Subject: Combiner box for small rooftop solar arrays

Hello,

We install solar arrays on farm and workshop roofs, six strings at a time. At present our crews join the strings in boxes they wire up on site, and too many leak or are miswired. We need a ready-made wall-hung combiner box that fuses each string, joins all six, and gives one switched, surge-protected DC output. We expect to take 4,000 a year and want to pay about 180 euros each.

Each string gives up to 450 V and 5.5 A short-circuit current. Surge protection should be type 2, at least 30 kA. Crews must be able to change a fuse (10 x 38 mm solar cartridges, which they carry) or a spent surge element from the front without undoing a wire.

The string cables come from below and end in the usual 4 mm solar plugs to IEC 62852, one of each sex per string. Two output cables, 9 mm across, and one earth cable, 7 mm across with an M6 ring lug, also enter from below.

The box hangs outdoors on our wall frames. These have four M8 bolts pointing forwards, 190 mm apart across and 200 mm up, standing out 12 mm. It sees rain and shade temperatures from -20 to 50 °C, and must reach IP65 when closed and cabled.

The space on the frame is 320 mm wide, 320 mm high with the connectors, and 120 mm deep with the door shut and no key in it. One person holds the box up while starting the nuts, so please stay under 4.5 kg. The door must open to at least 110 degrees, so that it is out of the way of both hands, and must lock with a key against passers-by.

Regards,
Purchasing, rooftop division

---

**What six strings ask for**

A string fuse must not age in full sun, so I take 1.56 times the short-circuit current: 1.56 x 5.5 = 8.6 A. An 8 A cartridge is too small, so it is 10 A. Together the strings give 6 x 5.5 = 33 A, and with a quarter in hand I want the output switch to hold 41 A in a hot box. I expect a 63 A breaker to hold 45 to 50 A there, an estimate still to be tested. A 50 A breaker in the same proportion would hold 36 to 40 A, so I choose 63 A. I size the string and output conductors for the full ratings, 10 A a string and 63 A out.

Fuse holders, breaker and surge protector are all bought as modular rail devices rated 500 V. The surge protector is a 40 kA type with plug-in modules. The fuse carriers swing out at the front, so both service jobs are done without loosening a terminal.

**One row, two rows of plugs**

Ten poles at 17.8 mm make 178 mm, and two 8.5 mm end stops bring the row to 195 mm. Two shorter rows, one above the other, would allow a narrower box. But they need 78 + 89 mm for the devices, 32 mm above each for the stiff links, and about 97 mm below for the string leads. That is 328 mm, while the brief leaves 320 - 38 = 282 mm above the connectors. So there is one rail, 200 mm long.

The floor takes twelve panel connectors and three glands. Set in one line with their bodies touching they need 12 x 18.8 + 3 x 24 = 298 mm. Even a box of the full 320 mm would leave under 2 mm between them, with no room for fingers. I use two rows of six at 29 mm pitch, 33 mm apart, which leaves 10 mm between neighbours in a row. The left connector of the rear row stands 5 mm ahead of the others, to clear a wall bolt, and is still 9 mm from the one in front. The glands stand to the right.

Depth follows from the breaker. Back sheet, stud collar, mounting plate and rail take 0.8 + 10 + 1.5 + 7.5 = 19.8 mm, and the handle reaches about 76 mm in front of the rail. With 0.8 mm of door, a depth of 100 mm leaves about 3 mm free. The case becomes 280 x 250 x 100 mm.

**Thin steel, folded**

A moulded plastic case would need a large mould that 4,000 boxes a year must pay for. At the price asked I prefer mild steel sheet, laser-cut and folded on a press brake, which needs no large tool of its own. The skin is about 0.246 m². In 1.5 mm sheet it would weigh 1.35 kg more than in 0.8 mm, and the box would come to 5.1 kg instead of 3.76 kg. So shell, sides and door are 0.8 mm DC01, powder coated.

Roof, back and floor are one sheet and each side is another. All folds within one of these blanks are then parallel. The two sides are the same part, turned.

**Keeping rain out with a soft door**

A seal on a flat front flange would stand in any water that runs down the wall. Instead the flange turns forward into a neck and ends in a lip 15 mm ahead, turned outwards. Water that gets past the door's edge runs round the opening in the gutter behind this lip. The door carries a half-round foam bead of 6.3 mm radius. The gap between lip and door is 4.2 mm at the hinges, so the bead is squeezed by 33% there.

Thin sheet only works with soft foam. At 10 kPa, on a lip 6.5 mm wide and a loop 918 mm long, the bead pushes back with about 60 N, half of it on the lock. A 50 kPa foam would put 150 N on one cam in the middle of a 0.8 mm door edge.

The lock is a bought quarter-turn with its own seal and key. Its cam reaches 12 mm past the edge of the opening, behind the flange. The turned-up corners at its tip rise 3.5 mm, more than the 2.4 mm by which the door must be drawn in.

Outside hinges would need fixings on the wall and add width. I put two hinges in the gutter, outside the seal, so no hole enters the dry space. With the pin 10 mm ahead of the flange, the door swings 129 degrees before its edge meets the hinge leaves. The leaves are stamped, since 8,000 of each a year and their tight curls suit a small progressive die. The pins are 4 mm, cold-headed, and their tips are pinched to 5.1 mm once the door hangs.

**Joining the currents**

On the positive side, wire jumpers from fuse to fuse would mean ten crimped ends and two in most terminals. A single copper comb does the same job. Its bar is 7 x 1.5 mm, or 10.5 mm². Fed from one end it would carry 50 A, or 4.8 A/mm². Fed at the fourth fuse it carries at most 30 A, or 2.9 A/mm². The feed pin is 10 mm wide, so 50 A pass at 3.3 A/mm² straight into the output link's blade. An extruded polycarbonate cover slides over the comb.

On the negative side, a tinned brass bar of 8 x 14 mm takes the string leads and the output link under M5 screws. It stands upright beside the row in a moulded nylon housing, and a snap-in seat keeps it 10 mm off the earthed plate. These two mouldings are small, so their tools are too. Bar and comb come from stock bar and sheet, which also suits the price.

The rail devices, comb and negative bar sit on a 1.5 mm steel plate that is wired on the bench. This leaves the installer only the output and earth wires inside the box, and lets the polarity be tested before delivery.

**Putting it together**

Shell, sides, hinge leaves and studs are welded together, and leaves and earth stud to the door. The corners are filled and dressed, the studs masked, and both are coated. The bead, warning label and lock go on the door, and the door is hung. Connectors and glands follow, rear row first. On the bench the rail, negative bar and devices go on the plate, then the links' lugs, the comb and the string leads. The plate enters through the opening, moves 6 mm to the left and is nutted to four studs. Last, the leads click into the connectors, the cartridges go in, and the door's earth strap is fitted.

**Against the brief**

- Width: met, 280 of 320 mm. Height with connectors: met, 288 of 320 mm. Depth over the lock's bezel: met, 105 of 120 mm.
- Mass: met, 3.76 of 4.5 kg.
- Door opening: met, 129 degrees against 110. Key lock: met by a quarter-turn with a two-wing key.
- 450 V a string: met by ratings of 500 V. 5.5 A a string: 10 A fuses cover the 8.6 A when cool; whether they do so side by side in the hot box must be worked out from the maker's derating curve.
- Output current at 50 °C: to be tested. At the full 63 A I estimate 25 W of loss; 25 W / (0.246 m² x 5 W/m²K) gives about 20 K of rise. The box cannot pass 63 A without end in such heat.
- Cold of -20 °C: not shown. The ranges of the bought parts and the foam must be checked in their data sheets.
- Surge: met by rating, 40 kA against 30 kA.
- Fuses and surge modules changed from the front: no terminal is loosened, but only after switching off and unplugging the strings below. Whether that counts as undoing a wire is still to be asked of the buyer. The fuse holders must never be opened under load. Nothing prevents it, so a lasting label inside the door forbids it and names those two steps.
- Plugs and output cables: met, with six connectors of each sex and 10 mm gland bores for the 9 mm cables. Earth cable: met, also when it comes with its lug on. A 12 mm lug does not pass an M16 gland, so this one is M20 with a 13 mm bore, and a slit seal closes round the 7 mm cable once the lug is through.
- Frame bolts: met. At the lower left a connector's nut stands about 2 mm into the path of an ordinary M8 nut's corners. In line with its row it would leave 3.6 mm before the bolt's tip, too little even for a standard thin nut, 4 mm thick. Set 5 mm forward it leaves 8.6 mm, and an ordinary nut, 6.8 mm thick, passes.
- IP65: to be tested. The door's give and the play in pins and lock reduce the squeeze, to an estimated 26 to 30%, and the wall bolts need sealing washers, so four must be packed with each box; they aren't in the model yet.
- Price: not costed. Parts and labour must be added up against the 180 euros before release. Folded sheet, stock bar and bought rail devices serve it.

Two weak spots remain. The door has no stay, and at its stop a push on the free edge is multiplied about thirty times at the hinge, so forcing it bends the sheet. This stays open until a stay is added that holds the door beyond 110 degrees but short of that stop. Plate and rail together are 240 mm wide and pass a 241 mm opening, and the stiff blue link bows out beyond the plate's edge, so the loaded plate must go in at a slant, right edge first, until the link is behind the flange; then the left end follows. Only a straight entry is drawn so far; the slanted one must be worked out before release, and the link's bow reduced if it catches.

design.py (build123d, millimetres) builds the pieces and their assembly, and ends with product, the parts list, where each made piece names the folder of its shop programs. Its other words: bodies: what moves as one, the first standing still; joins: how the copies of a body hold; joints: a tree, each at 0 in the pose drawn; holds_by: the pair that keeps a setting, or hand, or load; loose: taken away before the rest moves; stops: copies that meet at the end of a range; order: each copy with the way it comes from, and how far; show: about six seconds of the product at work; stands: false if it is held, hung or bolted down; mounted: what a wall, door or bench holds; yearly: how many are made in a year; spec: the ratings, loads, sizes and flows of such a product; turn: leaves its place by turning; tools: tool points with their payload; harnesses: wires and cables with their ends, holds and runs, cut to length. Part 1 of 2:

FILE: design.py
from math import asin, atan2, degrees, hypot, radians, tan

from build123d import *


UP = (Align.CENTER, Align.CENTER, Align.MIN)
DOWN = (Align.CENTER, Align.CENTER, Align.MAX)
AHEAD = (Align.CENTER, Align.MAX, Align.CENTER)

# Case: the front flange lies on y = 0, the wall is at y = DEPTH
WIDTH, HEIGHT, DEPTH = 280, 250, 80
SHEET, BEND = 0.8, 1
FOLD = BEND + SHEET
RIM, LIP_INSET, LIP_RISE = 19.5, 13, 15  # the gutter round the opening
FLOOR = 38
MID = FLOOR + HEIGHT / 2
WALL_HOLE, WALL_HOLES = 10, (190, 200)  # M8 bolts come from the wall brackets behind, to sealing washers and nuts inside

# Door
DOOR_DEPTH, DOOR_GAP, DOOR_RETURN, CORNER_GAP = 18, 2, 7.5, 0.2
DOOR_OPEN, PUNCH_SLIT = 94, (8, 0.3)
GASKET_INSET, GASKET_R, GASKET_CORNER = 16, 6.3, 8
SEAL_T, SEAL_FREE = 0.8, 1  # flat rubber washers, squeezed by 20%
LABEL, LABEL_AT = (110, 60, 0.3), (0, 60)  # inside the door, above the breaker's handle

# Hinges
PIN_D, PIN_LENGTH, PIN_HEAD, PIN_CHAMFER = 4, 49.5, (6.2, 1.5), 0.7
PIN_PINCH = (5.1, 2.8)  # the tip is pinched flat once the door hangs
KNUCKLE_R, CURL = 2.15, 290
HINGE_LENGTH, HINGE_PITCH, KNUCKLE, KNUCKLE_PLAY = 47, 102, 26, 0.5
DOOR_LEAF_T, DOOR_LEAF_TAIL = 1.5, 8
BODY_LEAF_T, BODY_LEAF_FOOT, BODY_LEAF_NOTCH = 1.2, 7, 4.5
HINGE_X, HINGE_Y = -WIDTH / 2 + SHEET + DOOR_LEAF_T + KNUCKLE_R, -10
BODY_LEAF_REACH = -WIDTH / 2 + RIM - SHEET - HINGE_X

# Quarter-turn lock, bought with its key: z runs inward from the door's outer face
LOCK_X = 87.5
LOCK_HOLE, LOCK_HOLE_FLATS = 22.5, 20.2  # the usual quarter-turn cut-out
LOCK_THREAD, LOCK_PITCH, LOCK_FLATS, LOCK_LENGTH, LOCK_THREAD_LENGTH = 22, 1.5, 19.7, 14.9, 10
BEZEL_D, BEZEL_FACE_D, BEZEL_FRONT, BEZEL_EDGE = 28, 22, -5, 1.5
KEY_BORE, SPINDLE_BORE, LOCK_STEP = 16.2, 12.5, 4  # inside of the lock
DISC_D, DISC_FRONT = 15.8, 0.5
SPINDLE_D, SQUARE, SQUARE_LENGTH, SQUARE_R = 12.4, 8, 2.2, 1
KEY_BOSS, KEY_WINGS, KEY_HEIGHT = 10, (15, 3), 4.5
KEY_PLAY, KEY_BARREL, KEY_BOW, KEY_T = 0.3, 11, (30, 18), 3  # the key
CAM_AT, CAM_SCREW, CAM_TAP_DEPTH = 15, 6, 12
SPINDLE_END = CAM_AT + SQUARE_LENGTH
CAM_T, CAM_WIDTH, CAM_NECK, CAM_LENGTH, CAM_CRANK_AT, CAM_CRANK_RUN = 2.5, 19, 16, 45, 11, 9
CAM_GRIP = 20.5  # from the door's outer face to the cam's tongue
CAM_CRANK = CAM_GRIP - CAM_AT
CAM_DRAW = DOOR_DEPTH + DOOR_GAP + SHEET - CAM_GRIP  # taken up by the spindle's play and the door's give
CAM_HOLE = SQUARE + 0.1
RAMP_DEPTH, RAMP_LENGTH, RAMP_WIDTH = 3.5, 13, 8.5  # deeper than the gasket's squeeze and the cam's draw together
STOP_R, STOP_ANGLE, LOCK_TURN = 7.8, 30, 90

# Mounting plate
PLATE, PLATE_T, PLATE_NOTCH, PLATE_CHAMFER = (228, 170), 1.5, (34, 10), 3
STUDS, STUD_HOLE, STUD_COLLAR = (192, 136), 9, (14, 10)  # the plate seats on the studs' collars
PLATE_Y = DEPTH - SHEET - STUD_COLLAR[1] - PLATE_T
SPARE_HOLE, SPARE_AT = 5, (-STUDS[0] / 2, -45)
TIE_BRIDGE = 6  # between the plate's right edge and a hole for a cable tie
TIE_AT = (PLATE[0] / 2 - TIE_BRIDGE - SPARE_HOLE / 2, -40)
PLATE_SCREW, CLINCH_HOLE = 4, 5.4  # self-clinching nuts behind the plate

# Earth studs M6: the strap joins the door's to the left wall's; the right wall's is the installer's
DOOR_STUD, SIDE_STUD, EARTH_LENGTH = (-LOCK_X, -76), (19, -85), 16
STUD_FLANGE, LUG_T, LUG_D, LUG_LENGTH, LUG_BARREL = 1, 1, 12, 24, 5.6

# Modular devices DIN 43880: depths count forward from the rail's face
STRINGS, POLE, ROW_LEFT = 6, 17.8, -117.5
POLE_X = [ROW_LEFT + (n + 0.5) * POLE for n in range(STRINGS + 4)]
FUSE_X, BREAKER_X, SURGE_X = POLE_X[:STRINGS], POLE_X[6] + POLE / 2, POLE_X[8] + POLE / 2
FOOT, SHOULDER, NOSE = 5.5, 42, 45
DEVICE_HEIGHT, SURGE_HEIGHT = 78, 89
FUSE_FRONT, BREAKER_FRONT, SURGE_FRONT, SURGE_BAY = 52, 64, 58, 14
FUSE_SCREW, BREAKER_SCREW, SURGE_SCREW = 30.5, 32, 35
SCREW_TIP, SCREW_LENGTH = 18.5, 19.5
MOUTH, MOUTH_WIDTH, CAGE_WALL, CAGE_NUT, CAGE_HEIGHT = 8, 10.5, 1.15, 3, 10  # cages for a comb or 25 mm2
CARTRIDGE_D, CARTRIDGE_LENGTH, CARTRIDGE_CAP, CARTRIDGE_AT = 10.3, 38, 9.5, (-38, -3)  # IEC 60269 10 x 38
CARRIER_PIVOT, CARRIER_R, CARRIER_WIDTH, CARRIER_SWING = (-49, -11), 32, 14, 55
HANDLE_PIVOT, HANDLE_R, HANDLE_WIDTH, HANDLE_SWING = (-61, -9.5), 8, 10, 70
FLAG, FLAG_UP = (11, 1, 5.5), 17
END_STOP_WIDTH, END_STOP_FRONT, END_STOP_SCREWS = 8.5, 18, (7, 16)
END_STOP_X = (POLE_X[-1] + (POLE + END_STOP_WIDTH) / 2, ROW_LEFT - END_STOP_WIDTH / 2)  # hard against the row

# Crimped ends; a lug's sizes are its blade's width and thickness, its sleeve's radius and length
LINK_LUG, JUMPER_LUG, BLADE_BARREL = (7.5, 2.5, 4.7, 16), (4.3, 2, 3.7, 14), 5
LINK_BLADE, JUMPER_BLADE = LINK_LUG[1], JUMPER_LUG[1]
FERRULE, MAIN_FERRULE = 1.3, 5  # DIN 46228-4 for 2.5 and 16 mm2, as clamped

# Hat rail EN 60715 35 x 7.5, flush with the left end stop; screws in the outer ends of two slots locate it
RAIL_WIDTH, RAIL_TROUGH, RAIL_HEIGHT, RAIL_T, RAIL_BEND = 35, 27, 7.5, 1, 0.8
RAIL_LENGTH, RAIL_SLOT, RAIL_PITCH, RAIL_SLOTS, RAIL_SPAN = 200, (15, 5.3), 25, 8, 135
RAIL_LEFT = ROW_LEFT - END_STOP_WIDTH
RAIL_X, RAIL_Y, RAIL_UP = RAIL_LEFT + RAIL_LENGTH / 2, PLATE_Y - RAIL_HEIGHT, 12
RAIL_Z = MID + RAIL_UP
RAIL_SCREWS = [(RAIL_X + side * RAIL_SPAN / 2, RAIL_UP) for side in (-1, 1)]

# Positive comb: pins 5 x 1.5 at 17.8
COMB_T, COMB_PIN, COMB_PIN_LENGTH, COMB_BAR, COMB_REACH, COMB_TOP = 1.5, 5, 12, 7, 11, 5
FEED_POLE, FEED_PIN = 3, 10  # the wide pin passes the output face to face into the link's blade; the cage only presses them
COMB_PINS = [((n - (STRINGS - 1) / 2) * POLE, FEED_PIN if n == FEED_POLE else COMB_PIN) for n in range(STRINGS)]
COMB_LENGTH = (STRINGS - 1) * POLE + COMB_PIN
COVER_WALL, COVER_LENGTH, COVER_PLAY, COVER_GRIP = 1, 104, 0.3, 0.25
COVER_EAVE, NOTCH_D = 2.5, 12  # the link's lug stands in a notch of the eave and stops the cover endwise
NOTCH_AT = (COMB_PINS[FEED_POLE][0], COMB_T + COVER_WALL + NOTCH_D / 2)

# Negative bar: z runs forward from the plate; six ways take the strings, the seventh is spare, the large top one takes the link
BAR_X, BAR_UP, WAYS, WAY_PITCH, BAR_SCREW, BAR_SCREW_LENGTH = 88.5, 8, 8, 8.6, 5, 10
BAR, BAR_RISE, MAIN_HOLE, MAIN_HOLE_UP = (8, 74, 14), 10, 6.5, 5  # the brass
WIRE_HOLE, WIRE_HOLE_UP = 5.5, 6.2  # the string ways lie high, so that a screw flattens its ferrule before the head seats
WAY_Y = [(n - (WAYS - 1) / 2) * WAY_PITCH for n in range(WAYS)]
WIRE_UP = BAR_RISE + WIRE_HOLE_UP - (WIRE_HOLE - FERRULE) / 2  # the screw presses the ferrule onto the hole's floor
MAIN_UP = BAR_RISE + MAIN_HOLE_UP - (MAIN_HOLE - MAIN_FERRULE) / 2
HOUSING, HOUSING_FOOT, MOULD_DRAFT = (12, 78, 26), 3, 1
POCKET, POCKET_DRAFT = (BAR[0] + 0.2, BAR[1] + 0.6, BAR_RISE + BAR[2] + 0.2), 0.6
EAR_LENGTH, EAR_HEIGHT, CHEEK, EAR_HOLE, EAR_PITCH = 97, 9, 1.4, 4.5, 88
WELL_D, WELL_BORE, WELL_HEIGHT, PORT, MAIN_PORT = 9.2, 7.1, 6.5, (5.4, 7.5), (9.8, 11)
SEAT, SEAT_WALL = (8.45, 73.5), 1.7  # its ends leave room for the stub of the gate
BARB, BARB_LENGTH, BARB_HEIGHT, BARB_UP, WINDOW = 0.6, 8, 2, 2.5, (9, 2.4)  # the seat snaps into the housing
BAR_SCREWS = [(BAR_X, BAR_UP + side * EAR_PITCH / 2) for side in (-1, 1)]

# Entries in the floor
PV_THREAD, PV_FLATS, PV_BODY, PV_NUT = 12, 10.6, 18.8, 19  # IEC 62852 panel connectors, 4 mm contact; flats key them
PV_X, PLUS_Y, MINUS_Y = [-96 + 29 * n for n in range(STRINGS)], 22, 55
MINUS_ROW = [MINUS_Y - 5] + (STRINGS - 1) * [MINUS_Y]  # the first stands ahead, so that an M8 nut passes between it and the wall bolt
PV_PLACES = [*((x, PLUS_Y) for x in PV_X), *zip(PV_X, MINUS_ROW)]
OUTPUT_GLAND, OUTPUT_GLANDS = (20, 24, 21, 10), [(86, PLUS_Y), (86, MINUS_Y)]  # thread, cap, height, bore
EARTH_GLAND, EARTH_GLAND_AT = (20, 24, 21, 13), (113, (PLUS_Y + MINUS_Y) / 2)  # its bore passes the cable's 12 mm lug
EARTH_CABLE = 7
ENTRY_PLAY = 0.5  # before the coat


def gutter(half):
    """Middle line of a wall's lip, neck and front flange, as (y, distance from the centre)."""
    lip, neck = SHEET / 2 - LIP_RISE, half - RIM + SHEET / 2
    return [(lip, half - LIP_INSET), (lip, neck), (SHEET / 2, neck), (SHEET / 2, half - SHEET / 2)]


def door_edge(half):
    """Middle line of the door's return flange and edge."""
    back, edge = DOOR_DEPTH - SHEET / 2, half - SHEET / 2
    return [(back, half - DOOR_RETURN), (back, edge), (SHEET / 2, edge)]


def opposite(line):
    return [(a, -b) for a, b in reversed(line)]


def both_ends(outline):
    return outline + [(-a, b) for a, b in reversed(outline)]


# Middle lines of the folded sections
ROOF_LINE = gutter(HEIGHT / 2) + [(DEPTH - SHEET / 2, (HEIGHT - SHEET) / 2)]
SHELL_LINE = ROOF_LINE + opposite(ROOF_LINE)
SIDE_LINE = gutter(WIDTH / 2) + [(DEPTH - SHEET, (WIDTH - SHEET) / 2)]
DOOR_UPRIGHT_LINE = door_edge(HEIGHT / 2) + opposite(door_edge(HEIGHT / 2))
DOOR_LEVEL_LINE = door_edge(WIDTH / 2) + opposite([(DOOR_DEPTH, (WIDTH - SHEET) / 2), door_edge(WIDTH / 2)[-1]])
LEAF_CORNER = (BODY_LEAF_REACH - BODY_LEAF_T / 2, -KNUCKLE_R - BODY_LEAF_T / 2)
BODY_LEAF_LINE = [(0, LEAF_CORNER[1]), LEAF_CORNER, (LEAF_CORNER[0], BODY_LEAF_FOOT)]
HALF_HAT = [(RAIL_T / 2, RAIL_WIDTH / 2), (RAIL_T / 2, (RAIL_TROUGH - RAIL_T) / 2), (RAIL_HEIGHT - RAIL_T / 2, (RAIL_TROUGH - RAIL_T) / 2)]
RAIL_LINE = HALF_HAT + opposite(HALF_HAT)
COMB_LINE = [(COMB_T - COMB_REACH, COMB_TOP - COMB_T / 2), (COMB_T / 2, COMB_TOP - COMB_T / 2), (COMB_T / 2, -COMB_PIN_LENGTH)]
CAM_LINE = [(-CAM_WIDTH / 2, CAM_T / 2), (CAM_CRANK_AT, CAM_T / 2),
            (CAM_CRANK_AT + CAM_CRANK_RUN, CAM_CRANK + CAM_T / 2), (CAM_LENGTH, CAM_CRANK + CAM_T / 2)]


def folded(line, thickness, radius):
    """Section of a sheet that is folded along a middle line."""
    with BuildSketch() as section:
        with BuildLine():
            FilletPolyline(*line, radius=radius + thickness / 2)
        trace(line_width=thickness)
    return section.sketch


def sector(inner, outer, start, angle):
    """Part of a ring, counter-clockwise from start."""
    with BuildSketch() as ring:
        with BuildLine():
            CenterArc((0, 0), (inner + outer) / 2, start, angle)
        trace(line_width=outer - inner)
    return ring.sketch


def two_flats(diameter, flats):
    with BuildSketch() as outline:
        Circle(diameter / 2)
        Rectangle(2 * diameter, flats, mode=Mode.INTERSECT)
    return outline.sketch


# ---------------------------------------------------------------- case and door

def entry_holes():
    keyed = two_flats(PV_THREAD + ENTRY_PLAY, PV_FLATS + ENTRY_PLAY)
    with BuildSketch() as holes:
        with Locations(*PV_PLACES):
            add(keyed)
        with Locations(*OUTPUT_GLANDS):
            Circle((OUTPUT_GLAND[0] + ENTRY_PLAY) / 2)
        with Locations(EARTH_GLAND_AT):
            Circle((EARTH_GLAND[0] + ENTRY_PLAY) / 2)
    return holes.sketch


def make_shell():
    """Roof, back and floor in one sheet."""
    x, z, inner = WIDTH / 2, HEIGHT / 2, RIM - FOLD
    with BuildPart() as shell:
        with BuildSketch(Plane.YZ):
            add(folded(SHELL_LINE, SHEET, BEND))
        extrude(amount=x, both=True)
        with BuildSketch(Plane.XZ):  # mitres of flanges and lips
            Polygon((x, z - FOLD), (x - FOLD, z - FOLD), (x - inner, z - inner), (x - inner, 0), (x, 0), align=None)
            mirror(about=Plane.YZ)
            mirror(about=Plane.XZ)
        extrude(amount=LIP_RISE, both=True, mode=Mode.SUBTRACT)
        with BuildSketch(Plane.XZ.offset(-DEPTH)):
            with GridLocations(*WALL_HOLES, 2, 2):
                Circle(WALL_HOLE / 2)
        extrude(amount=SHEET, mode=Mode.SUBTRACT)
        with BuildSketch(Plane.XY.offset(-z)):
            add(entry_holes())
        extrude(amount=SHEET, mode=Mode.SUBTRACT)
    return shell.part


def make_side():
    """Lies as the roof does; a quarter turn about y makes it the left or right wall."""
    x, z, inner = HEIGHT / 2, WIDTH / 2, RIM - FOLD
    with BuildPart() as side:
        with BuildSketch(Plane.YZ):
            add(folded(SIDE_LINE, SHEET, BEND))
        extrude(amount=x - FOLD, both=True)
        with BuildSketch(Plane.XZ):  # mitres of flange and lip
            Polygon((x - FOLD, z - FOLD), (x - inner, z - inner), (x - RIM, z - inner), (x - RIM, 0), (x - FOLD, 0), align=None)
            mirror(about=Plane.YZ)
        extrude(amount=LIP_RISE, both=True, mode=Mode.SUBTRACT)
        with BuildSketch(Plane.XY.offset(z)) as wall:  # the wall fills the shell's inside
            Polygon(*both_ends([(x - SHEET, FOLD), (x - SHEET, DEPTH - SHEET)]), align=None)
            fillet(wall.vertices().group_by(Axis.Y)[-1], BEND)
        extrude(amount=-SHEET)
    return side.part


def make_door():
    """A tray with its face on y = 0; the hinge edge has no return flange."""
    x, z = WIDTH / 2, HEIGHT / 2
    with BuildPart() as door:
        with BuildSketch(Plane.YZ):
            add(folded(DOOR_UPRIGHT_LINE, SHEET, BEND))
        extrude(amount=x - FOLD, both=True)
        with BuildSketch(Plane.YX):
            add(folded(DOOR_LEVEL_LINE, SHEET, BEND))
        extrude(amount=z - FOLD, both=True)
        with BuildSketch(Plane.XZ.offset(-FOLD)):  # the edges run on into the welded corners
            with GridLocations(0, HEIGHT - SHEET, 1, 2):
                Rectangle(WIDTH, SHEET)
            with GridLocations(WIDTH - SHEET, 0, 2, 1):
                Rectangle(SHEET, HEIGHT - 2 * (SHEET + CORNER_GAP))
        extrude(amount=2 * FOLD - DOOR_DEPTH)
        with BuildSketch(Plane.XZ.offset(-DOOR_DEPTH)):  # mitre seams of the return flanges
            with Locations((x - BEND, z - BEND)):
                Rectangle(2 * DOOR_RETURN, CORNER_GAP, rotation=45, align=(Align.MAX, Align.CENTER))
            mirror(about=Plane.XZ)
        extrude(amount=SHEET, mode=Mode.SUBTRACT)
        for end in (-1, 1):  # slits for a short punch, welded shut with the corners
            with Locations(Location((x - SHEET, SHEET, end * z), (0, 0, -45))):
                Box(2 * SHEET, PUNCH_SLIT[1], 2 * PUNCH_SLIT[0], mode=Mode.SUBTRACT)
        with BuildSketch(Plane.XZ):
            with Locations((LOCK_X, 0)):
                add(two_flats(LOCK_HOLE, LOCK_HOLE_FLATS), rotation=90)
        extrude(amount=-SHEET, mode=Mode.SUBTRACT)
    return door.part


def make_gasket():
    """A half-round bead that the lips squeeze by a third. The foam is the soft grade for thin doors,
    10 kPa at 30%, so the cam carries about 30 N."""
    with BuildSketch() as track:
        RectangleRounded(WIDTH - 2 * GASKET_INSET, HEIGHT - 2 * GASKET_INSET, GASKET_CORNER)
    with BuildPart() as gasket:
        with BuildSketch(Plane.XZ):
            with Locations((WIDTH / 2 - GASKET_INSET, 0)):
                Circle(GASKET_R)
            split(bisect_by=Plane.ZX)
        sweep(path=track.wire())
    return gasket.part


def make_warning_label():
    """Bought, printed to order."""
    with BuildPart() as label:
        Box(*LABEL, align=UP)
    return label.part


def make_body_leaf():
    """Two curled knuckles on z; the foot is welded to the gutter's neck."""
    with BuildPart() as leaf:
        with BuildSketch():
            add(sector(KNUCKLE_R, KNUCKLE_R + BODY_LEAF_T, 270 - CURL, CURL))
            add(folded(BODY_LEAF_LINE, BODY_LEAF_T, BODY_LEAF_T))  # foot
        extrude(amount=HINGE_LENGTH / 2, both=True)
        Box(2 * BODY_LEAF_NOTCH, 2 * BODY_LEAF_NOTCH, KNUCKLE + 2 * KNUCKLE_PLAY, mode=Mode.SUBTRACT)
    return leaf.part


def make_door_leaf():
    with BuildPart() as leaf:
        with BuildSketch():
            add(sector(KNUCKLE_R, KNUCKLE_R + DOOR_LEAF_T, 180 - CURL, CURL))
            with Locations((-KNUCKLE_R, 0)):
                Rectangle(DOOR_LEAF_T, DOOR_LEAF_TAIL, align=Align.MAX)
        extrude(amount=KNUCKLE / 2, both=True)
    return leaf.part


def make_hinge_pin(pinched=True):
    with BuildPart() as pin:
        Cylinder(PIN_HEAD[0] / 2, PIN_HEAD[1], align=DOWN)
        Cylinder(PIN_D / 2, PIN_LENGTH, align=UP)
        chamfer(pin.edges().group_by(Axis.Z)[0] + pin.edges().group_by(Axis.Z)[-1], PIN_CHAMFER)
        if pinched:
            split(bisect_by=Plane.XY.offset(HINGE_LENGTH), keep=Keep.BOTTOM)
            with BuildSketch(Plane.XY.offset(HINGE_LENGTH)):
                SlotOverall(*PIN_PINCH, rotation=90)
            extrude(amount=PIN_LENGTH - HINGE_LENGTH)
            chamfer(pin.edges().group_by(Axis.Z)[-1], PIN_CHAMFER)
    return pin.part


# ---------------------------------------------------------------- bought: lock

def make_lock_housing():
    """Its own O-ring and wave washer seal the spindle and hold the setting."""
    with BuildPart() as housing:
        with BuildSketch(Plane.XZ):
            Polygon((0, BEZEL_FRONT), (BEZEL_FACE_D / 2, BEZEL_FRONT), (BEZEL_D / 2, -SEAL_T - BEZEL_EDGE),
                    (BEZEL_D / 2, -SEAL_T), (0, -SEAL_T), align=None)
        revolve(axis=Axis.Z)
        with BuildSketch(Plane.XY.offset(-SEAL_T)):
            add(two_flats(LOCK_THREAD, LOCK_FLATS))
        extrude(amount=LOCK_THREAD_LENGTH + SEAL_T)
        Cylinder(CAM_WIDTH / 2, LOCK_LENGTH, align=UP)
        with BuildSketch(Plane.XY.offset(LOCK_LENGTH)):  # the lug that stops the cam
            add(sector(STOP_R + 0.2, CAM_WIDTH / 2, 180 + (LOCK_TURN - STOP_ANGLE) / 2, STOP_ANGLE))
        extrude(amount=CAM_T, dir=(0, 0, 1))
        with Locations(Location((0, 0, BEZEL_FRONT), (180, 0, 0))):
            CounterBoreHole(SPINDLE_BORE / 2, KEY_BORE / 2, LOCK_STEP - BEZEL_FRONT)
    return housing.part


def key_drive(play):
    """The boss and wings that the key takes."""
    with BuildSketch() as drive:
        Circle((KEY_BOSS + play) / 2)
        Rectangle(KEY_WINGS[0] + 4 * play, KEY_WINGS[1] + play)
    return drive.sketch


def make_lock_spindle():
    with BuildPart() as spindle:
        with Locations((0, 0, LOCK_STEP)):
            Cylinder(DISC_D / 2, LOCK_STEP - DISC_FRONT, align=DOWN)
            Cylinder(SPINDLE_D / 2, CAM_AT - LOCK_STEP, align=UP)
        with BuildSketch(Plane.XY.offset(DISC_FRONT)):
            add(key_drive(0))
        extrude(amount=-KEY_HEIGHT)
        with Locations((0, 0, DISC_FRONT - KEY_HEIGHT)):
            Cone(2.5, 1, 2, align=UP, mode=Mode.SUBTRACT)
        with BuildSketch(Plane.XY.offset(CAM_AT)):
            RectangleRounded(SQUARE, SQUARE, SQUARE_R)
        extrude(amount=SQUARE_LENGTH)
        with Locations((0, 0, SPINDLE_END)):
            Hole(CAM_SCREW / 2, CAM_TAP_DEPTH)
    return spindle.part


def make_cam():
    edge, neck = CAM_WIDTH / 2, CAM_NECK / 2
    half = [(0, -neck), (CAM_CRANK_AT, -neck), (CAM_CRANK_AT + CAM_CRANK_RUN, -edge), (CAM_LENGTH, -edge)]
    with BuildPart() as cam:
        with BuildSketch(Plane.XZ):
            add(folded(CAM_LINE, CAM_T, CAM_T))
        extrude(amount=edge, both=True)
        for side in (-1, 1):  # the tip's corners are turned up, and draw the door in
            ramp = Face(Wire.make_polygon([(CAM_LENGTH, side * edge, CAM_CRANK + RAMP_DEPTH), (CAM_LENGTH - RAMP_LENGTH, side * edge, CAM_CRANK),
                                           (CAM_LENGTH, side * (edge - RAMP_WIDTH), CAM_CRANK)]))
            extrude(ramp, RAMP_DEPTH, dir=(0, 0, -1), mode=Mode.SUBTRACT)
            extrude(ramp, CAM_T, dir=(0, 0, 1))
        with BuildSketch() as outline:
            Circle(edge)
            Polygon(*half, *opposite(half), align=None)
            fillet(outline.vertices().group_by(Axis.X)[-1], 1)
            notch = LOCK_TURN + STOP_ANGLE  # its ends meet the housing's lug
            add(sector(STOP_R, CAM_WIDTH, 180 - notch / 2, notch), mode=Mode.SUBTRACT)
            RectangleRounded(CAM_HOLE, CAM_HOLE, SQUARE_R, mode=Mode.SUBTRACT)
        extrude(amount=CAM_GRIP, mode=Mode.INTERSECT)
    return cam.part


def make_key():
    with BuildPart() as key:
        with BuildSketch(Plane.XZ):
            with Locations((0, -KEY_BARREL - KEY_BOW[1] / 3)):
                SlotOverall(*KEY_BOW)
                Circle(KEY_T, align=(Align.CENTER, Align.MAX), mode=Mode.SUBTRACT)
        extrude(amount=KEY_T / 2, both=True)
        with Locations((0, 0, DISC_FRONT)):
            Cylinder(DISC_D / 2, KEY_BARREL, align=DOWN)
        with BuildSketch(Plane.XY.offset(DISC_FRONT)):
            add(key_drive(KEY_PLAY))
        extrude(amount=-KEY_HEIGHT - KEY_PLAY, mode=Mode.SUBTRACT)
    return key.part


# ---------------------------------------------------------------- plate, rail and bars

def plate_outline():
    with BuildSketch() as outline:
        for size in ((PLATE[0], PLATE[1] - 2 * PLATE_NOTCH[1]), (PLATE[0] - 2 * PLATE_NOTCH[0], PLATE[1])):
            chamfer(Rectangle(*size).vertices(), PLATE_CHAMFER)
        with GridLocations(*STUDS, 2, 2):
            Circle(STUD_HOLE / 2, mode=Mode.SUBTRACT)
        with Locations(SPARE_AT, TIE_AT):
            Circle(SPARE_HOLE / 2, mode=Mode.SUBTRACT)
    return outline.sketch


def make_mounting_plate():
    with BuildPart() as plate:
        extrude(plate_outline(), -PLATE_T)
        with Locations(*RAIL_SCREWS, *BAR_SCREWS):
            Hole(CLINCH_HOLE / 2)
    return plate.part


def make_rail():
    with BuildPart() as rail:
        with BuildSketch(Plane.YZ):
            add(folded(RAIL_LINE, RAIL_T, RAIL_BEND))
        extrude(amount=RAIL_LENGTH / 2, both=True)
        with BuildSketch(Plane.XZ.offset(-RAIL_HEIGHT)):
            with GridLocations(RAIL_PITCH, 0, RAIL_SLOTS, 1):
                SlotOverall(*RAIL_SLOT)
        extrude(amount=RAIL_T, mode=Mode.SUBTRACT)
    return rail.part


def make_comb():
    """z = 0 is the top of the fuse holders, y = 0 the tips of their terminal screws."""
    with BuildPart() as comb:
        with BuildSketch(Plane.YZ):
            add(folded(COMB_LINE, COMB_T, COMB_T))
        extrude(amount=COMB_LENGTH / 2, both=True)
        with BuildSketch(Plane.XY.offset(COMB_TOP)):
            with Locations((0, COMB_T - COMB_REACH + COMB_BAR / 2)):
                Rectangle(COMB_LENGTH, COMB_BAR)
            for x, width in COMB_PINS:
                with Locations((x, 0)):
                    Rectangle(width, COMB_REACH)
        extrude(amount=-COMB_TOP - COMB_PIN_LENGTH, mode=Mode.INTERSECT)
    return comb.part


def cover_section():
    """A springy channel whose walls and beaded shelf grip the comb."""
    front, back, wall = COMB_T - COMB_REACH + COVER_GRIP / 2, COMB_T - COVER_GRIP / 2, COVER_WALL
    shelf, tip, eave = COMB_TOP - COMB_T - COVER_PLAY, front + COMB_BAR, back + wall + COVER_EAVE  # the shelf
    return [(front - wall, 0), (front, 0), (front, shelf - wall), (tip, shelf - wall), (tip, shelf + COVER_PLAY + COVER_GRIP),
            (tip - wall, shelf + COVER_PLAY + COVER_GRIP), (tip - 2 * wall, shelf), (front, shelf), (front, COMB_TOP), (back, COMB_TOP),
            (back, wall), (back + wall, wall), (back + wall, COMB_TOP), (eave, COMB_TOP), (eave, COMB_TOP + wall), (front - wall, COMB_TOP + wall)]


def make_comb_cover():
    with BuildPart() as cover:
        with BuildSketch(Plane.YZ):
            Polygon(*cover_section(), align=None)
        extrude(amount=COVER_LENGTH / 2, both=True)
        with Locations(NOTCH_AT):
            Hole(NOTCH_D / 2)
    return cover.part


def make_negative_bar():
    with BuildPart() as bar:
        Box(*BAR, align=UP)
        with Locations(Plane.YZ):
            with Locations(*[(y, WIRE_HOLE_UP) for y in WAY_Y[:-1]]):
                Hole(WIRE_HOLE / 2)
            with Locations((WAY_Y[-1], MAIN_HOLE_UP)):
                Hole(MAIN_HOLE / 2)
        with Locations((0, 0, BAR[2])), GridLocations(0, WAY_PITCH, 1, WAYS):
            Hole(BAR_SCREW / 2, BAR[2] - WIRE_HOLE_UP)
    return bar.part


def drafted(width, length, height, draft=MOULD_DRAFT):
    """A block on z = 0 that has these sizes at its top and the mould's draft below."""
    spread = 2 * height * tan(radians(draft))
    with BuildPart() as block:
        with BuildSketch():
            Rectangle(width + spread, length + spread)
        extrude(amount=height, taper=draft)
    return block.part


def make_bar_housing():
    width, length, height = HOUSING
    with BuildPart() as housing:
        add(drafted(width, EAR_LENGTH, height))
        with BuildSketch(Plane.YZ):  # the cheeks slope down to the screw ears
            Polygon((length / 2, height), (EAR_LENGTH / 2 + 1, EAR_HEIGHT), (EAR_LENGTH / 2 + 1, height), align=None)
            mirror(about=Plane.YZ)
        extrude(amount=width, both=True, mode=Mode.SUBTRACT)
        with BuildSketch(Plane.XY.offset(height)):
            Rectangle(width - 2 * CHEEK, 2 * EAR_LENGTH)
        extrude(amount=HOUSING_FOOT - height, taper=MOULD_DRAFT / 2, mode=Mode.SUBTRACT)
        add(drafted(width, length, height))
        for well in GridLocations(0, WAY_PITCH, 1, WAYS):
            with BuildSketch(Plane(well).offset(height)):
                Circle(WELL_D / 2)
            extrude(amount=WELL_HEIGHT, taper=MOULD_DRAFT)
        add(drafted(*POCKET, POCKET_DRAFT), mode=Mode.SUBTRACT)
        with BuildSketch(Plane.XY.offset(height + WELL_HEIGHT)):
            with GridLocations(0, WAY_PITCH, 1, WAYS):
                Circle(WELL_BORE / 2)
        extrude(amount=POCKET[2] - height - WELL_HEIGHT, taper=MOULD_DRAFT / 2, mode=Mode.SUBTRACT)
        with BuildSketch(Plane.YZ):  # wire ports
            with Locations(*[(y, WIRE_UP) for y in WAY_Y[:-1]]):
                RectangleRounded(*PORT, 1)
            with Locations((WAY_Y[-1], MAIN_UP)):
                RectangleRounded(*MAIN_PORT, 3)
        extrude(amount=width, mode=Mode.SUBTRACT)
        with Locations((0, 0, BARB_UP + BARB_HEIGHT / 2)):
            Box(2 * width, *WINDOW, mode=Mode.SUBTRACT)
        with GridLocations(0, EAR_PITCH, 1, 2):
            Hole(EAR_HOLE / 2)
    return housing.part


def make_bar_seat():
    """Shuts the housing's back, keeps the bar in and insulates it from the plate."""
    width, length = SEAT
    with BuildPart() as seat:
        for end in (0, BAR_RISE):  # drafted both ways from the barbs' catch faces
            with BuildSketch(Plane.XY.offset(BARB_UP)):
                Rectangle(length, width)
            extrude(amount=end - BARB_UP, taper=POCKET_DRAFT)
        with BuildSketch(Plane.XY.offset(BARB_UP)):
            Rectangle(BARB_LENGTH, width + 2 * BARB)
        extrude(amount=BARB_HEIGHT, taper=18)
        add(drafted(length - 2 * SEAT_WALL, width - 2 * SEAT_WALL, BAR_RISE - SEAT_WALL), mode=Mode.SUBTRACT)
        fillet([edge for edge in seat.edges(Select.LAST) if edge.center().Z > 1], 0.8)
    return seat.part


# ---------------------------------------------------------------- bought: fasteners

def cross_recess(size):
    with BuildPart() as recess:
        Box(size, size / 5, size)
        Box(size / 5, size, size)
        Cone(size / 6, size / 2, 0.4 * size, align=DOWN, mode=Mode.INTERSECT)
    return recess.part


def make_screw(thread, length, head, height):
    with BuildPart() as screw:
        Cylinder(head / 2, height, align=UP)
        fillet(screw.edges().group_by(Axis.Z)[-1], 0.45 * height)
        Cylinder(thread / 2, length, align=DOWN)
        with Locations((0, 0, height)):
            add(cross_recess(0.6 * head), mode=Mode.SUBTRACT)
    return screw.part


def hexagon(flats, height, flange=0):
    with BuildPart() as head:
        with BuildSketch():
            RegularPolygon(flats / 2, 6, major_radius=False)
        extrude(amount=height)
        Cone(0.48 * flats + 2 * height, 0.48 * flats, height, align=UP, mode=Mode.INTERSECT)
        if flange:
            Cylinder(flange / 2, 1.1, align=UP)
            with Locations((0, 0, 1.1)):
                Cone(flange / 2, 0.48 * flats, 1, align=UP)
    return head.part


def make_nut(thread, flats, height, flange=0):
    with BuildPart() as nut:
        add(hexagon(flats, height, flange))
        Hole(thread / 2)
    return nut.part


def make_clinch_nut():
    with BuildPart() as nut:
        Cylinder(7.9 / 2, 2, align=UP)
        Cylinder(CLINCH_HOLE / 2, 0.9, align=DOWN)
        Hole(PLATE_SCREW / 2)
    return nut.part


def make_cam_screw():
    with BuildPart() as screw:
        add(hexagon(10, 6.6, 14.2))
        Cylinder(CAM_SCREW / 2, 10, align=DOWN)
        with Locations(screw.faces().sort_by(Axis.Z)[-1]):
            add(cross_recess(6), mode=Mode.SUBTRACT)
    return screw.part


def make_stud(thread, length, collar, height):
    with BuildPart() as stud:
        Cylinder(collar / 2, height, align=UP)
        Cylinder(thread / 2, length, align=UP)
        chamfer(stud.edges().group_by(Axis.Z)[-1], 0.1 * thread)
    return stud.part


def make_washer(bore, outside, thickness):
    with BuildPart() as washer:
        Cylinder(outside / 2, thickness, align=UP)
        Hole(bore / 2)
    return washer.part


def make_seal(bore, outside):
    """At its free thickness, in the middle of the gap that squeezes it."""
    with BuildPart() as seal:
        with Locations((0, 0, (SEAL_T - SEAL_FREE) / 2)):
            add(make_washer(bore, outside, SEAL_FREE))
    return seal.part


# ---------------------------------------------------------------- bought: rail devices

def device(width, height, shoulder, front=0):
    """A modular case with its DIN foot: a hook above, a catch with a lead-in below. y = 0 lies on the rail."""
    hook = RAIL_WIDTH / 2 - 1
    with BuildPart() as case:
        with BuildSketch(Plane.YZ):
            with Locations((FOOT, 0)):
                Rectangle(shoulder + FOOT, height, align=(Align.MAX, Align.CENTER))
                if front:
                    Rectangle(front + FOOT, NOSE, align=(Align.MAX, Align.CENTER))
            Rectangle(RAIL_T + 0.2, RAIL_WIDTH + 0.2, align=(Align.MIN, Align.CENTER), mode=Mode.SUBTRACT)
            Polygon((0, hook), (0, -hook), (2, -hook), (FOOT, -hook - 2), (FOOT, hook), align=None, mode=Mode.SUBTRACT)
        extrude(amount=width / 2, both=True)
    return case.part


def catch_tab(height):
    """The end of the rail catch, which a screwdriver pulls down."""
    with BuildPart() as tab:
        with Locations((0, FOOT, -height / 2)):
            Box(POLE - 4, 3, 4, align=AHEAD)
    return tab.part


def make_cage():
    """The screw draws it forward until its floor, on y = 0, squeezes the conductor."""
    with BuildPart() as cage:
        with Locations((0, CAGE_WALL, 0)):
            Box(MOUTH_WIDTH + 2 * CAGE_WALL, CAGE_WALL + MOUTH + CAGE_NUT, CAGE_HEIGHT, align=AHEAD)
        Box(MOUTH_WIDTH, MOUTH, CAGE_HEIGHT, align=AHEAD, mode=Mode.SUBTRACT)
        with Locations(Plane.XZ.offset(MOUTH + CAGE_NUT)):
            Hole(2, CAGE_NUT)
    return cage.part


def terminal_room(well):
    """The cage's pocket, the screw's well and the mouth toward +z."""
    with BuildPart() as room:
        with Locations((0, MOUTH + CAGE_WALL, 0)):
            Box(MOUTH_WIDTH + 2 * CAGE_WALL, CAGE_WALL + 2 * MOUTH + CAGE_NUT, CAGE_HEIGHT, align=AHEAD)
        with Locations((0, MOUTH, 0)):
            Box(MOUTH_WIDTH, MOUTH + 4, 2 * CAGE_HEIGHT, align=(Align.CENTER, Align.MAX, Align.MIN))
        with Locations(Plane.XZ.offset(SHOULDER - SCREW_TIP)):
            CounterBoreHole(2.1, well / 2, SHOULDER - SCREW_TIP - SCREW_LENGTH, SHOULDER - SCREW_TIP, mode=Mode.ADD)
    return room.part


def terminal_places(screw, upper, lower):
    return [Pos(x, -SCREW_TIP, screw) for x in upper] + [Location((x, -SCREW_TIP, -screw), (0, 180, 0)) for x in lower]


PAIR = (-POLE / 2, POLE / 2)
FUSE_TERMINALS = terminal_places(FUSE_SCREW, [0], [0])
BREAKER_TERMINALS = terminal_places(BREAKER_SCREW, PAIR, PAIR)
SURGE_TERMINALS = terminal_places(SURGE_SCREW, PAIR, PAIR[1:])


def make_fuse_jaws():
    """Two jaws from each cage to a cap of the cartridge."""
    with BuildPart() as jaws:
        with BuildSketch(Plane.YZ.offset(CARTRIDGE_D / 2)):
            for end in (-1, 1):
                cap = (CARTRIDGE_AT[0], CARTRIDGE_AT[1] + end * (CARTRIDGE_LENGTH - CARTRIDGE_CAP) / 2)
                SlotArc(Edge.make_line(cap, (-SCREW_TIP, end * FUSE_SCREW)), 8)
            Rectangle(2 * FUSE_FRONT, 2 * FUSE_SCREW - CAGE_HEIGHT, mode=Mode.INTERSECT)
        extrude(amount=0.8)
        mirror(about=Plane.YZ)
    return jaws.part


def carrier_outline(play):
    """The carrier from the side, about its pivot."""
    hub = FUSE_FRONT + CARRIER_PIVOT[0]
    with BuildSketch() as outline:
        Polygon((-hub, 0), (0, -hub), (4, -12.5), (18, -12.5), (18, CARRIER_R), (-hub, CARRIER_R), align=None)
        if play:
            Polygon((0, -hub), (2, -14), (2 * CARRIER_R, -14), (2 * CARRIER_R, 2 * CARRIER_R), (-hub, 2 * CARRIER_R), (-hub, 0), align=None)
        Circle(CARRIER_R + play, mode=Mode.INTERSECT)
        Circle(hub + play)
    return outline.sketch


def make_fuse_holder():
    with BuildPart() as holder:
        add(device(POLE, DEVICE_HEIGHT, SHOULDER, FUSE_FRONT))
        fillet([e for e in holder.edges().filter_by(Axis.X) if abs(e.center().Z) > NOSE / 2 + 1], 1.5)
        chamfer([e for f in holder.faces().filter_by(Axis.X) for e in f.edges()], 0.3)
        with BuildSketch(Plane.YZ):
            with Locations(CARRIER_PIVOT):
                add(carrier_outline(0.3))
        extrude(amount=CARRIER_WIDTH / 2 + 0.3, both=True, mode=Mode.SUBTRACT)
        with Locations(*FUSE_TERMINALS):
            add(terminal_room(6.4), mode=Mode.SUBTRACT)
        add(make_fuse_jaws(), mode=Mode.SUBTRACT)
        add(catch_tab(DEVICE_HEIGHT))
    return holder.part


def make_fuse_carrier():
    face, top = -FUSE_FRONT, NOSE / 2 + 1
    with BuildPart() as carrier:
        with BuildSketch(Plane.YZ):
            with Locations(CARRIER_PIVOT):
                add(carrier_outline(0))
        extrude(amount=CARRIER_WIDTH / 2, both=True)
        with Locations((0, face + 6.5, 0)), GridLocations(CARRIER_WIDTH, 0, 2, 1):  # slim where it passes the jaws
            Box(5, CARRIER_R, DEVICE_HEIGHT, align=(Align.CENTER, Align.MIN, Align.CENTER), mode=Mode.SUBTRACT)
        with Locations((0, CARTRIDGE_AT[0], CARTRIDGE_AT[1] - CARTRIDGE_LENGTH / 2)):
            Cylinder(CARTRIDGE_D / 2 + 0.1, DEVICE_HEIGHT, align=UP, mode=Mode.SUBTRACT)
        with BuildSketch(Plane.YZ) as tab:  # pull tab
            Polygon((face, 7), (face, top - 4), (face - 5, top), (face - 8, top), (face - 8, 9), align=None)
            fillet(tab.vertices().group_by(Axis.X)[0], 1)
        extrude(amount=POLE / 2 - 0.3, both=True)
        with Locations((0, face, 3.5)):
            Box(CARRIER_WIDTH - 1, 1.6, 1.5, mode=Mode.SUBTRACT)
    return carrier.part


def make_fuse_cartridge():
    with BuildPart() as cartridge:
        Cylinder(CARTRIDGE_D / 2 - 0.3, CARTRIDGE_LENGTH)
        with Locations(*[(0, 0, end * (CARTRIDGE_LENGTH - CARTRIDGE_CAP) / 2) for end in (-1, 1)]):
            Cylinder(CARTRIDGE_D / 2, CARTRIDGE_CAP)
    return cartridge.part


def make_breaker():
    with BuildPart() as pole:
        add(device(POLE, DEVICE_HEIGHT, SHOULDER, BREAKER_FRONT))
        chamfer([e for f in pole.faces().filter_by(Axis.X) for e in f.edges()], 0.2)
        with Locations(Location((0, *HANDLE_PIVOT), (0, 90, 0))):  # cheeks beside the handle's drum
            Cylinder(HANDLE_R - 0.5, HANDLE_WIDTH + 4)
            Cylinder(HANDLE_R + 0.3, HANDLE_WIDTH + 0.6, mode=Mode.SUBTRACT)
        with Locations(Plane.XZ.offset(SHOULDER)), Locations((3, 0)), GridLocations(0, NOSE + 5, 1, 2):
            Box(1.5, 4, 3, mode=Mode.SUBTRACT)
        add(catch_tab(DEVICE_HEIGHT))
    with BuildPart() as breaker:
        with GridLocations(POLE, 0, 2, 1):
            add(pole.part)
        with Locations(*BREAKER_TERMINALS):
            add(terminal_room(8), mode=Mode.SUBTRACT)
    return breaker.part


def make_breaker_handle():
    """Two drums and their tie bar, about the pivot, at half travel."""
    with BuildPart() as handle:
        with Locations((0, -HANDLE_R - 4, 0)):
            Box(2 * POLE - 4, 6, 5.5)
        chamfer(handle.edges(), 0.8)
        with GridLocations(POLE, 0, 2, 1):
            Cylinder(HANDLE_R, HANDLE_WIDTH, rotation=(0, 90, 0))
            Box(HANDLE_WIDTH, HANDLE_R + 2, 3.5, align=AHEAD)
        with Locations((0, -HANDLE_R - 7, 0)), GridLocations(12, 0, 2, 1):
            Box(4, 3, 2, mode=Mode.SUBTRACT)
    return handle.part


def make_surge_base():
    with BuildPart() as base:
        add(device(2 * POLE, SURGE_HEIGHT, SHOULDER))
        chamfer(base.edges().filter_by(Axis.X).group_by(Axis.Y)[0], 2.5)
        with Locations((0, -SURGE_BAY, 0)):
            Box(2 * POLE, SHOULDER, NOSE, align=AHEAD, mode=Mode.SUBTRACT)
        with Locations(*SURGE_TERMINALS):
            add(terminal_room(8), mode=Mode.SUBTRACT)
            with Locations(Plane.XZ.offset(SHOULDER)):  # keyhole recess round each well
                Cylinder(5.5, 1, mode=Mode.SUBTRACT)
                Box(7, 10, 1, align=(Align.CENTER, Align.MIN, Align.CENTER), mode=Mode.SUBTRACT)
        with Locations(Plane.XZ), GridLocations(2 * POLE, 2 * SURGE_SCREW, 2, 2):  # snap windows of the back cover
            Box(1.6, 5, 2.5, mode=Mode.SUBTRACT)
        with Locations((0, -SHOULDER, SURGE_HEIGHT / 2)):  # groove between the poles
            Box(1.5, SHOULDER, 5, mode=Mode.SUBTRACT)
    return base.part


def make_surge_module():
    with BuildPart() as module:
        with Locations((0, -SURGE_BAY, 0)):
            Box(POLE, SURGE_FRONT - SURGE_BAY, NOSE, align=AHEAD)
        chamfer(module.faces().sort_by(Axis.Y)[0].edges(), 0.4)
        with Locations((0, -SURGE_FRONT, FLAG_UP)):
            Box(FLAG[0], 4 * FLAG[1], FLAG[2], mode=Mode.SUBTRACT)
        with Locations((0, -SURGE_FRONT, -FLAG_UP)):  # seat of the marker strip
            Box(POLE, 0.6, 5, mode=Mode.SUBTRACT)
    return module.part


def make_status_flag():
    with BuildPart() as flag:
        Box(*FLAG)
    return flag.part


def make_end_stop():
    with BuildPart() as stop:
        add(device(END_STOP_WIDTH, NOSE, END_STOP_FRONT))
        with BuildSketch(Plane.YZ):  # ribbed marker carrier
            with Locations((-END_STOP_FRONT, -8)):
                Rectangle(7, 12, align=(Align.MAX, Align.CENTER))
                with GridLocations(0, 5, 1, 3):
                    Rectangle(8, 2, align=(Align.MAX, Align.CENTER))
        extrude(amount=END_STOP_WIDTH / 2, both=True)
        with BuildSketch(Plane.YZ):  # the slope under it and the gap above
            Polygon((-END_STOP_FRONT, -14), (-END_STOP_FRONT, -NOSE / 2), (-2, -NOSE / 2), align=None)
            with Locations((-END_STOP_FRONT, 0.5)):
                Rectangle(8, 5)
        extrude(amount=END_STOP_WIDTH, both=True, mode=Mode.SUBTRACT)
        with Locations(Plane.XZ.offset(END_STOP_FRONT)), Locations(*[(0, z) for z in END_STOP_SCREWS]):
            CounterBoreHole(1.5, 2.8, 4, 14)
    return stop.part


# ---------------------------------------------------------------- bought: entries and lugs

def connector_tail():
    """Collar and threaded tail; z points out of the floor."""
    with BuildPart() as tail:
        with Locations((0, 0, SEAL_T)):
            Cylinder(PV_BODY / 2, 3, align=UP)
        with BuildSketch(Plane.XY.offset(SEAL_T)):
            add(two_flats(PV_THREAD, PV_FLATS))
        extrude(amount=2 - PV_NUT)
        Cylinder(3, PV_NUT, align=DOWN, mode=Mode.SUBTRACT)
    return tail.part


def make_plus_connector():
    """PV male: sleeve 12, mouth 9.7 x 5, bore 8.1 x 23, pin 4."""
    with BuildPart() as plug:
        with BuildSketch(Plane.XZ):
            with Locations((0, 13)):
                RectangleRounded(PV_BODY - 0.8, 22, 1.5)
            with Locations((0, FLOOR - 4)):
                RectangleRounded(PV_BODY, 8, 0.6)
        extrude(amount=4, both=True)
        with BuildSketch(Plane.XZ.offset(4), Plane.XZ.offset(-4)):  # pockets in the wings
            with Locations((0, 13.5)), GridLocations(13.6, 9.5, 2, 2):
                Rectangle(2.6, 8.5)
        extrude(amount=2.5, both=True, mode=Mode.SUBTRACT)
        add(connector_tail())
        with BuildSketch(Plane.XZ):
            Polygon((0, 3), (8.5, 3), (6.7, 6.5), (6.7, 10), (6, 13), (6, FLOOR), (0, FLOOR), align=None)
        revolve(axis=Axis.Z)
        with Locations((0, 0, FLOOR)):
            CounterBoreHole(8.1 / 2, 9.7 / 2, 5, 23)
            with GridLocations(14.6, 0, 2, 1):  # ways for the latches
                Box(2.4, 5, 18, mode=Mode.SUBTRACT)
        with Locations((0, 0, FLOOR - 23)):
            Cylinder(2, 9.5, align=UP)
    return plug.part


def make_minus_connector():
    """PV female: barrel 8 x 22.5 with a step 9.2 x 4.5, two latch arms."""
    shoulder = 14
    with BuildPart() as plug:
        add(connector_tail())
        with Locations((0, 0, shoulder)):
            Cylinder(7.5, shoulder - SEAL_T, align=DOWN)
            with PolarLocations(7.5, 6):
                Box(2.6, 4, shoulder - SEAL_T, align=DOWN)
            Cylinder(9.2 / 2, 4.5, align=UP)
            Cylinder(4, 22.5, align=UP)
            Cylinder(2.05, 22.5, align=UP, mode=Mode.SUBTRACT)
        with BuildSketch(Plane.XZ):
            with Locations((0, shoulder)):
                Polygon((6.6, 0), (8.2, 0), (8.2, 8.2), (9.2, 8.2), (7.8, 13), (6.6, 13), align=None)
            mirror(about=Plane.YZ)
        extrude(amount=2, both=True)
    return plug.part


def make_connector_nut():
    with BuildPart() as nut:
        Cylinder(PV_BODY / 2, PV_NUT, align=UP)
        fillet(nut.edges().group_by(Axis.Z)[-1], 3)
        with PolarLocations(PV_BODY / 2, 6):
            Box(2, 3, PV_NUT - 5, align=UP, mode=Mode.SUBTRACT)
        Cylinder(PV_THREAD / 2, PV_NUT - 2, align=UP, mode=Mode.SUBTRACT)
        Hole(3.5)
    return nut.part


def make_gland(thread, cap, height, bore):
    """Body, ribbed cap and dome; z points out of the floor."""
    with BuildPart() as gland:
        with Locations((0, 0, SEAL_T)):
            Cylinder(cap / 2 - 1.2, height - SEAL_T, align=UP)
            fillet(gland.edges().group_by(Axis.Z)[-1], cap / 6)
            add(hexagon(cap - 2, 0.7 * height))
            Cylinder(cap / 2, height, align=UP, mode=Mode.INTERSECT)
            Cylinder(cap / 2, 0.55 * height, align=UP)
            with PolarLocations(cap / 2, 30, start_angle=6):
                Box(0.8, 1, 0.55 * height, align=UP, mode=Mode.SUBTRACT)
            add(hexagon(cap - 1, 2))
            Cylinder(thread / 2, 9, align=DOWN)
        Hole(bore / 2)
    return gland.part


def make_slit_seal():
    """It opens to go round the earth cable, and fills the gland's bore behind the lug."""
    *_, height, bore = EARTH_GLAND
    with BuildPart() as seal:
        with Locations((0, 0, height / 2)):
            add(make_washer(EARTH_CABLE, bore, height / 2))
            Box(bore, 0.3, height / 2, align=(Align.MIN, Align.CENTER, Align.MIN), mode=Mode.SUBTRACT)
    return seal.part


def make_blade_lug(size):
    """The barrel stands on the device's top at z = 0; the blade is set off, so that two lie back to back."""
    width, thickness, radius, _ = size
    with BuildPart() as lug:
        with BuildSketch(Plane.YZ):
            add(folded([(-radius, -COMB_PIN_LENGTH), (-radius, -1.2), (-1, 1.2)], thickness, thickness / 2))
        extrude(amount=width / 2, both=True)
        Cylinder(radius - 0.8, BLADE_BARREL, align=UP)
    return lug.part


def make_blade_sleeve(size):
    *_, radius, length = size
    bore, waist = radius - 0.8, radius - 0.2
    with BuildPart() as sleeve:
        with BuildSketch(Plane.XZ):
            Polygon((bore, 0), (waist, 0), (waist, 7), (radius, 9), (radius, length), (bore, length), align=None)
        revolve(axis=Axis.Z)
        with Locations((0, waist + 5.6, BLADE_BARREL)):  # the crimp's dent
            Sphere(6, mode=Mode.SUBTRACT)
        add(make_blade_lug(size), mode=Mode.SUBTRACT)
    return sleeve.part


LUG_MOUTH = Location((LUG_LENGTH, 0, LUG_BARREL / 2), (0, -90, 0))


def make_ring_lug():
    with BuildPart() as lug:
        Box(LUG_LENGTH / 2, 4, LUG_T, align=(Align.MIN, Align.CENTER, Align.MIN))
        Cylinder(LUG_D / 2, LUG_T, align=UP)
        Hole(3.2)  # lug M6
        with Locations(LUG_MOUTH * Pos(0, 0, 7)):
            add(make_washer(LUG_BARREL - 2 * LUG_T, LUG_BARREL, 7))
    return lug.part


# ---------------------------------------------------------------- places

SWUNG = Pos(HINGE_X, HINGE_Y) * Rot(0, 0, -DOOR_OPEN) * Pos(-HINGE_X, -HINGE_Y)
DOOR = SWUNG * Pos(0, -DOOR_GAP - DOOR_DEPTH, MID)
INWARD, FORWARD = Rot(-90, 0, 0), Rot(90, 0, 0)
LOCK = DOOR * Pos(LOCK_X, 0, 0) * INWARD * Rot(0, 0, -90)
HINGES = [Pos(HINGE_X, HINGE_Y, MID + side * HINGE_PITCH / 2) for side in (1, -1)]
PINS = [hinge * Rot(turn, 0, 0) * Pos(0, 0, -HINGE_LENGTH / 2) for hinge, turn in zip(HINGES, (0, 180))]
EARTH_STUDS = [DOOR * Pos(DOOR_STUD[0], SHEET, DOOR_STUD[1]) * INWARD * Rot(0, 0, -105),
               *(Pos(side * (WIDTH / 2 - SHEET), SIDE_STUD[0], MID + SIDE_STUD[1]) * Rot(0, -90 * side, 190) for side in (-1, 1))]
EARTH_SEATS = [stud * Pos(0, 0, STUD_FLANGE) for stud in EARTH_STUDS]
LUGS = EARTH_SEATS[:2]
ON_PLATE = Pos(0, PLATE_Y, MID) * FORWARD

PLATE_STUDS = [ON_PLATE * at for at in GridLocations(*STUDS, 2, 2)]
FUSES = [Pos(x, RAIL_Y, RAIL_Z) for x in FUSE_X]
BREAKER, SURGE, *END_STOPS = (Pos(x, RAIL_Y, RAIL_Z) for x in (BREAKER_X, SURGE_X, *END_STOP_X))
DEVICE_TOP, SURGE_TOP = RAIL_Z + DEVICE_HEIGHT / 2, RAIL_Z + SURGE_HEIGHT / 2
COMB = Pos(ROW_LEFT + STRINGS * POLE / 2, RAIL_Y - SCREW_TIP, DEVICE_TOP)
NEGATIVE = ON_PLATE * Pos(BAR_X, BAR_UP)
TIP_Y = RAIL_Y - SCREW_TIP
# Terminals with the thickness that each grips; those for the installer's cables stand open
FUSE_GRIPS = [(at * place, grip) for n, at in enumerate(FUSES) for place, grip in zip(FUSE_TERMINALS, (COMB_T + LINK_BLADE * (n == FEED_POLE), FERRULE))]
BREAKER_GRIPS = [(BREAKER * place, grip) for place, grip in zip(BREAKER_TERMINALS, 2 * [LINK_BLADE + JUMPER_BLADE] + 2 * [MOUTH])]
SURGE_GRIPS = [(SURGE * place, grip) for place, grip in zip(SURGE_TERMINALS, (JUMPER_BLADE, JUMPER_BLADE, MOUTH))]
SCREW_SEAT = Pos(0, -SCREW_LENGTH, 0) * FORWARD
BAR_WAYS, MAIN_WAY = [NEGATIVE * Pos(0, y, WIRE_UP) for y in WAY_Y[:-1]], NEGATIVE * Pos(0, WAY_Y[-1], MAIN_UP)
BAR_GRIPS = [*((at, FERRULE) for at in BAR_WAYS), (MAIN_WAY, MAIN_FERRULE)]


def in_terminal(size, pole, top, before, side):
    """A lug in a pole's upper terminal: what lies before its blade, and the barrel behind (1) or before (-1) the blade."""
    _, thickness, radius, _ = size
    return Location((POLE_X[pole], TIP_Y + before + thickness / 2 + side * radius, top), (0, 0, 90 - 90 * side))


LINK_LUGS = [in_terminal(LINK_LUG, pole, DEVICE_TOP, before, 1) for pole, before in ((FEED_POLE, COMB_T), (6, JUMPER_BLADE), (7, JUMPER_BLADE))]
JUMPER_LUGS = [in_terminal(JUMPER_LUG, pole, top, 0, -1) for pole, top in ((6, DEVICE_TOP), (8, SURGE_TOP), (7, DEVICE_TOP), (9, SURGE_TOP))]


def under_floor(at):
    return Location((*at, FLOOR), (180, 0, 0))


def on_floor(at):
    return Pos(*at, FLOOR + SHEET)


if __name__ == "__main__":
    side, body_leaf, door_leaf, pin = make_side(), make_body_leaf(), make_door_leaf(), make_hinge_pin()
    holder, jaws, carrier, cartridge = make_fuse_holder(), make_fuse_jaws(), make_fuse_carrier(), make_fuse_cartridge()
    plus, minus, pv_nut = make_plus_connector(), make_minus_connector(), make_connector_nut()
    cage, terminal_screw = make_cage(), make_screw(4, SCREW_LENGTH, 6, 2.6)
    plate_screw, bar_screw = make_screw(PLATE_SCREW, 8, 8, 3.1), make_screw(BAR_SCREW, BAR_SCREW_LENGTH, 6.5, 3.3)
    assembly = Compound(children=[
        Pos(0, 0, MID) * make_shell(),  # Shell-1
        *[Location((0, 0, MID), (0, turn, 0)) * side for turn in (-90, 90)],  # Side
        DOOR * make_door(),  # Door-1
        DOOR * Pos(0, SHEET, 0) * INWARD * make_gasket(),  # Gasket-1
        DOOR * Pos(LABEL_AT[0], SHEET, LABEL_AT[1]) * INWARD * make_warning_label(),  # Warning label-1
        *[at * body_leaf for at in HINGES],  # Body leaf
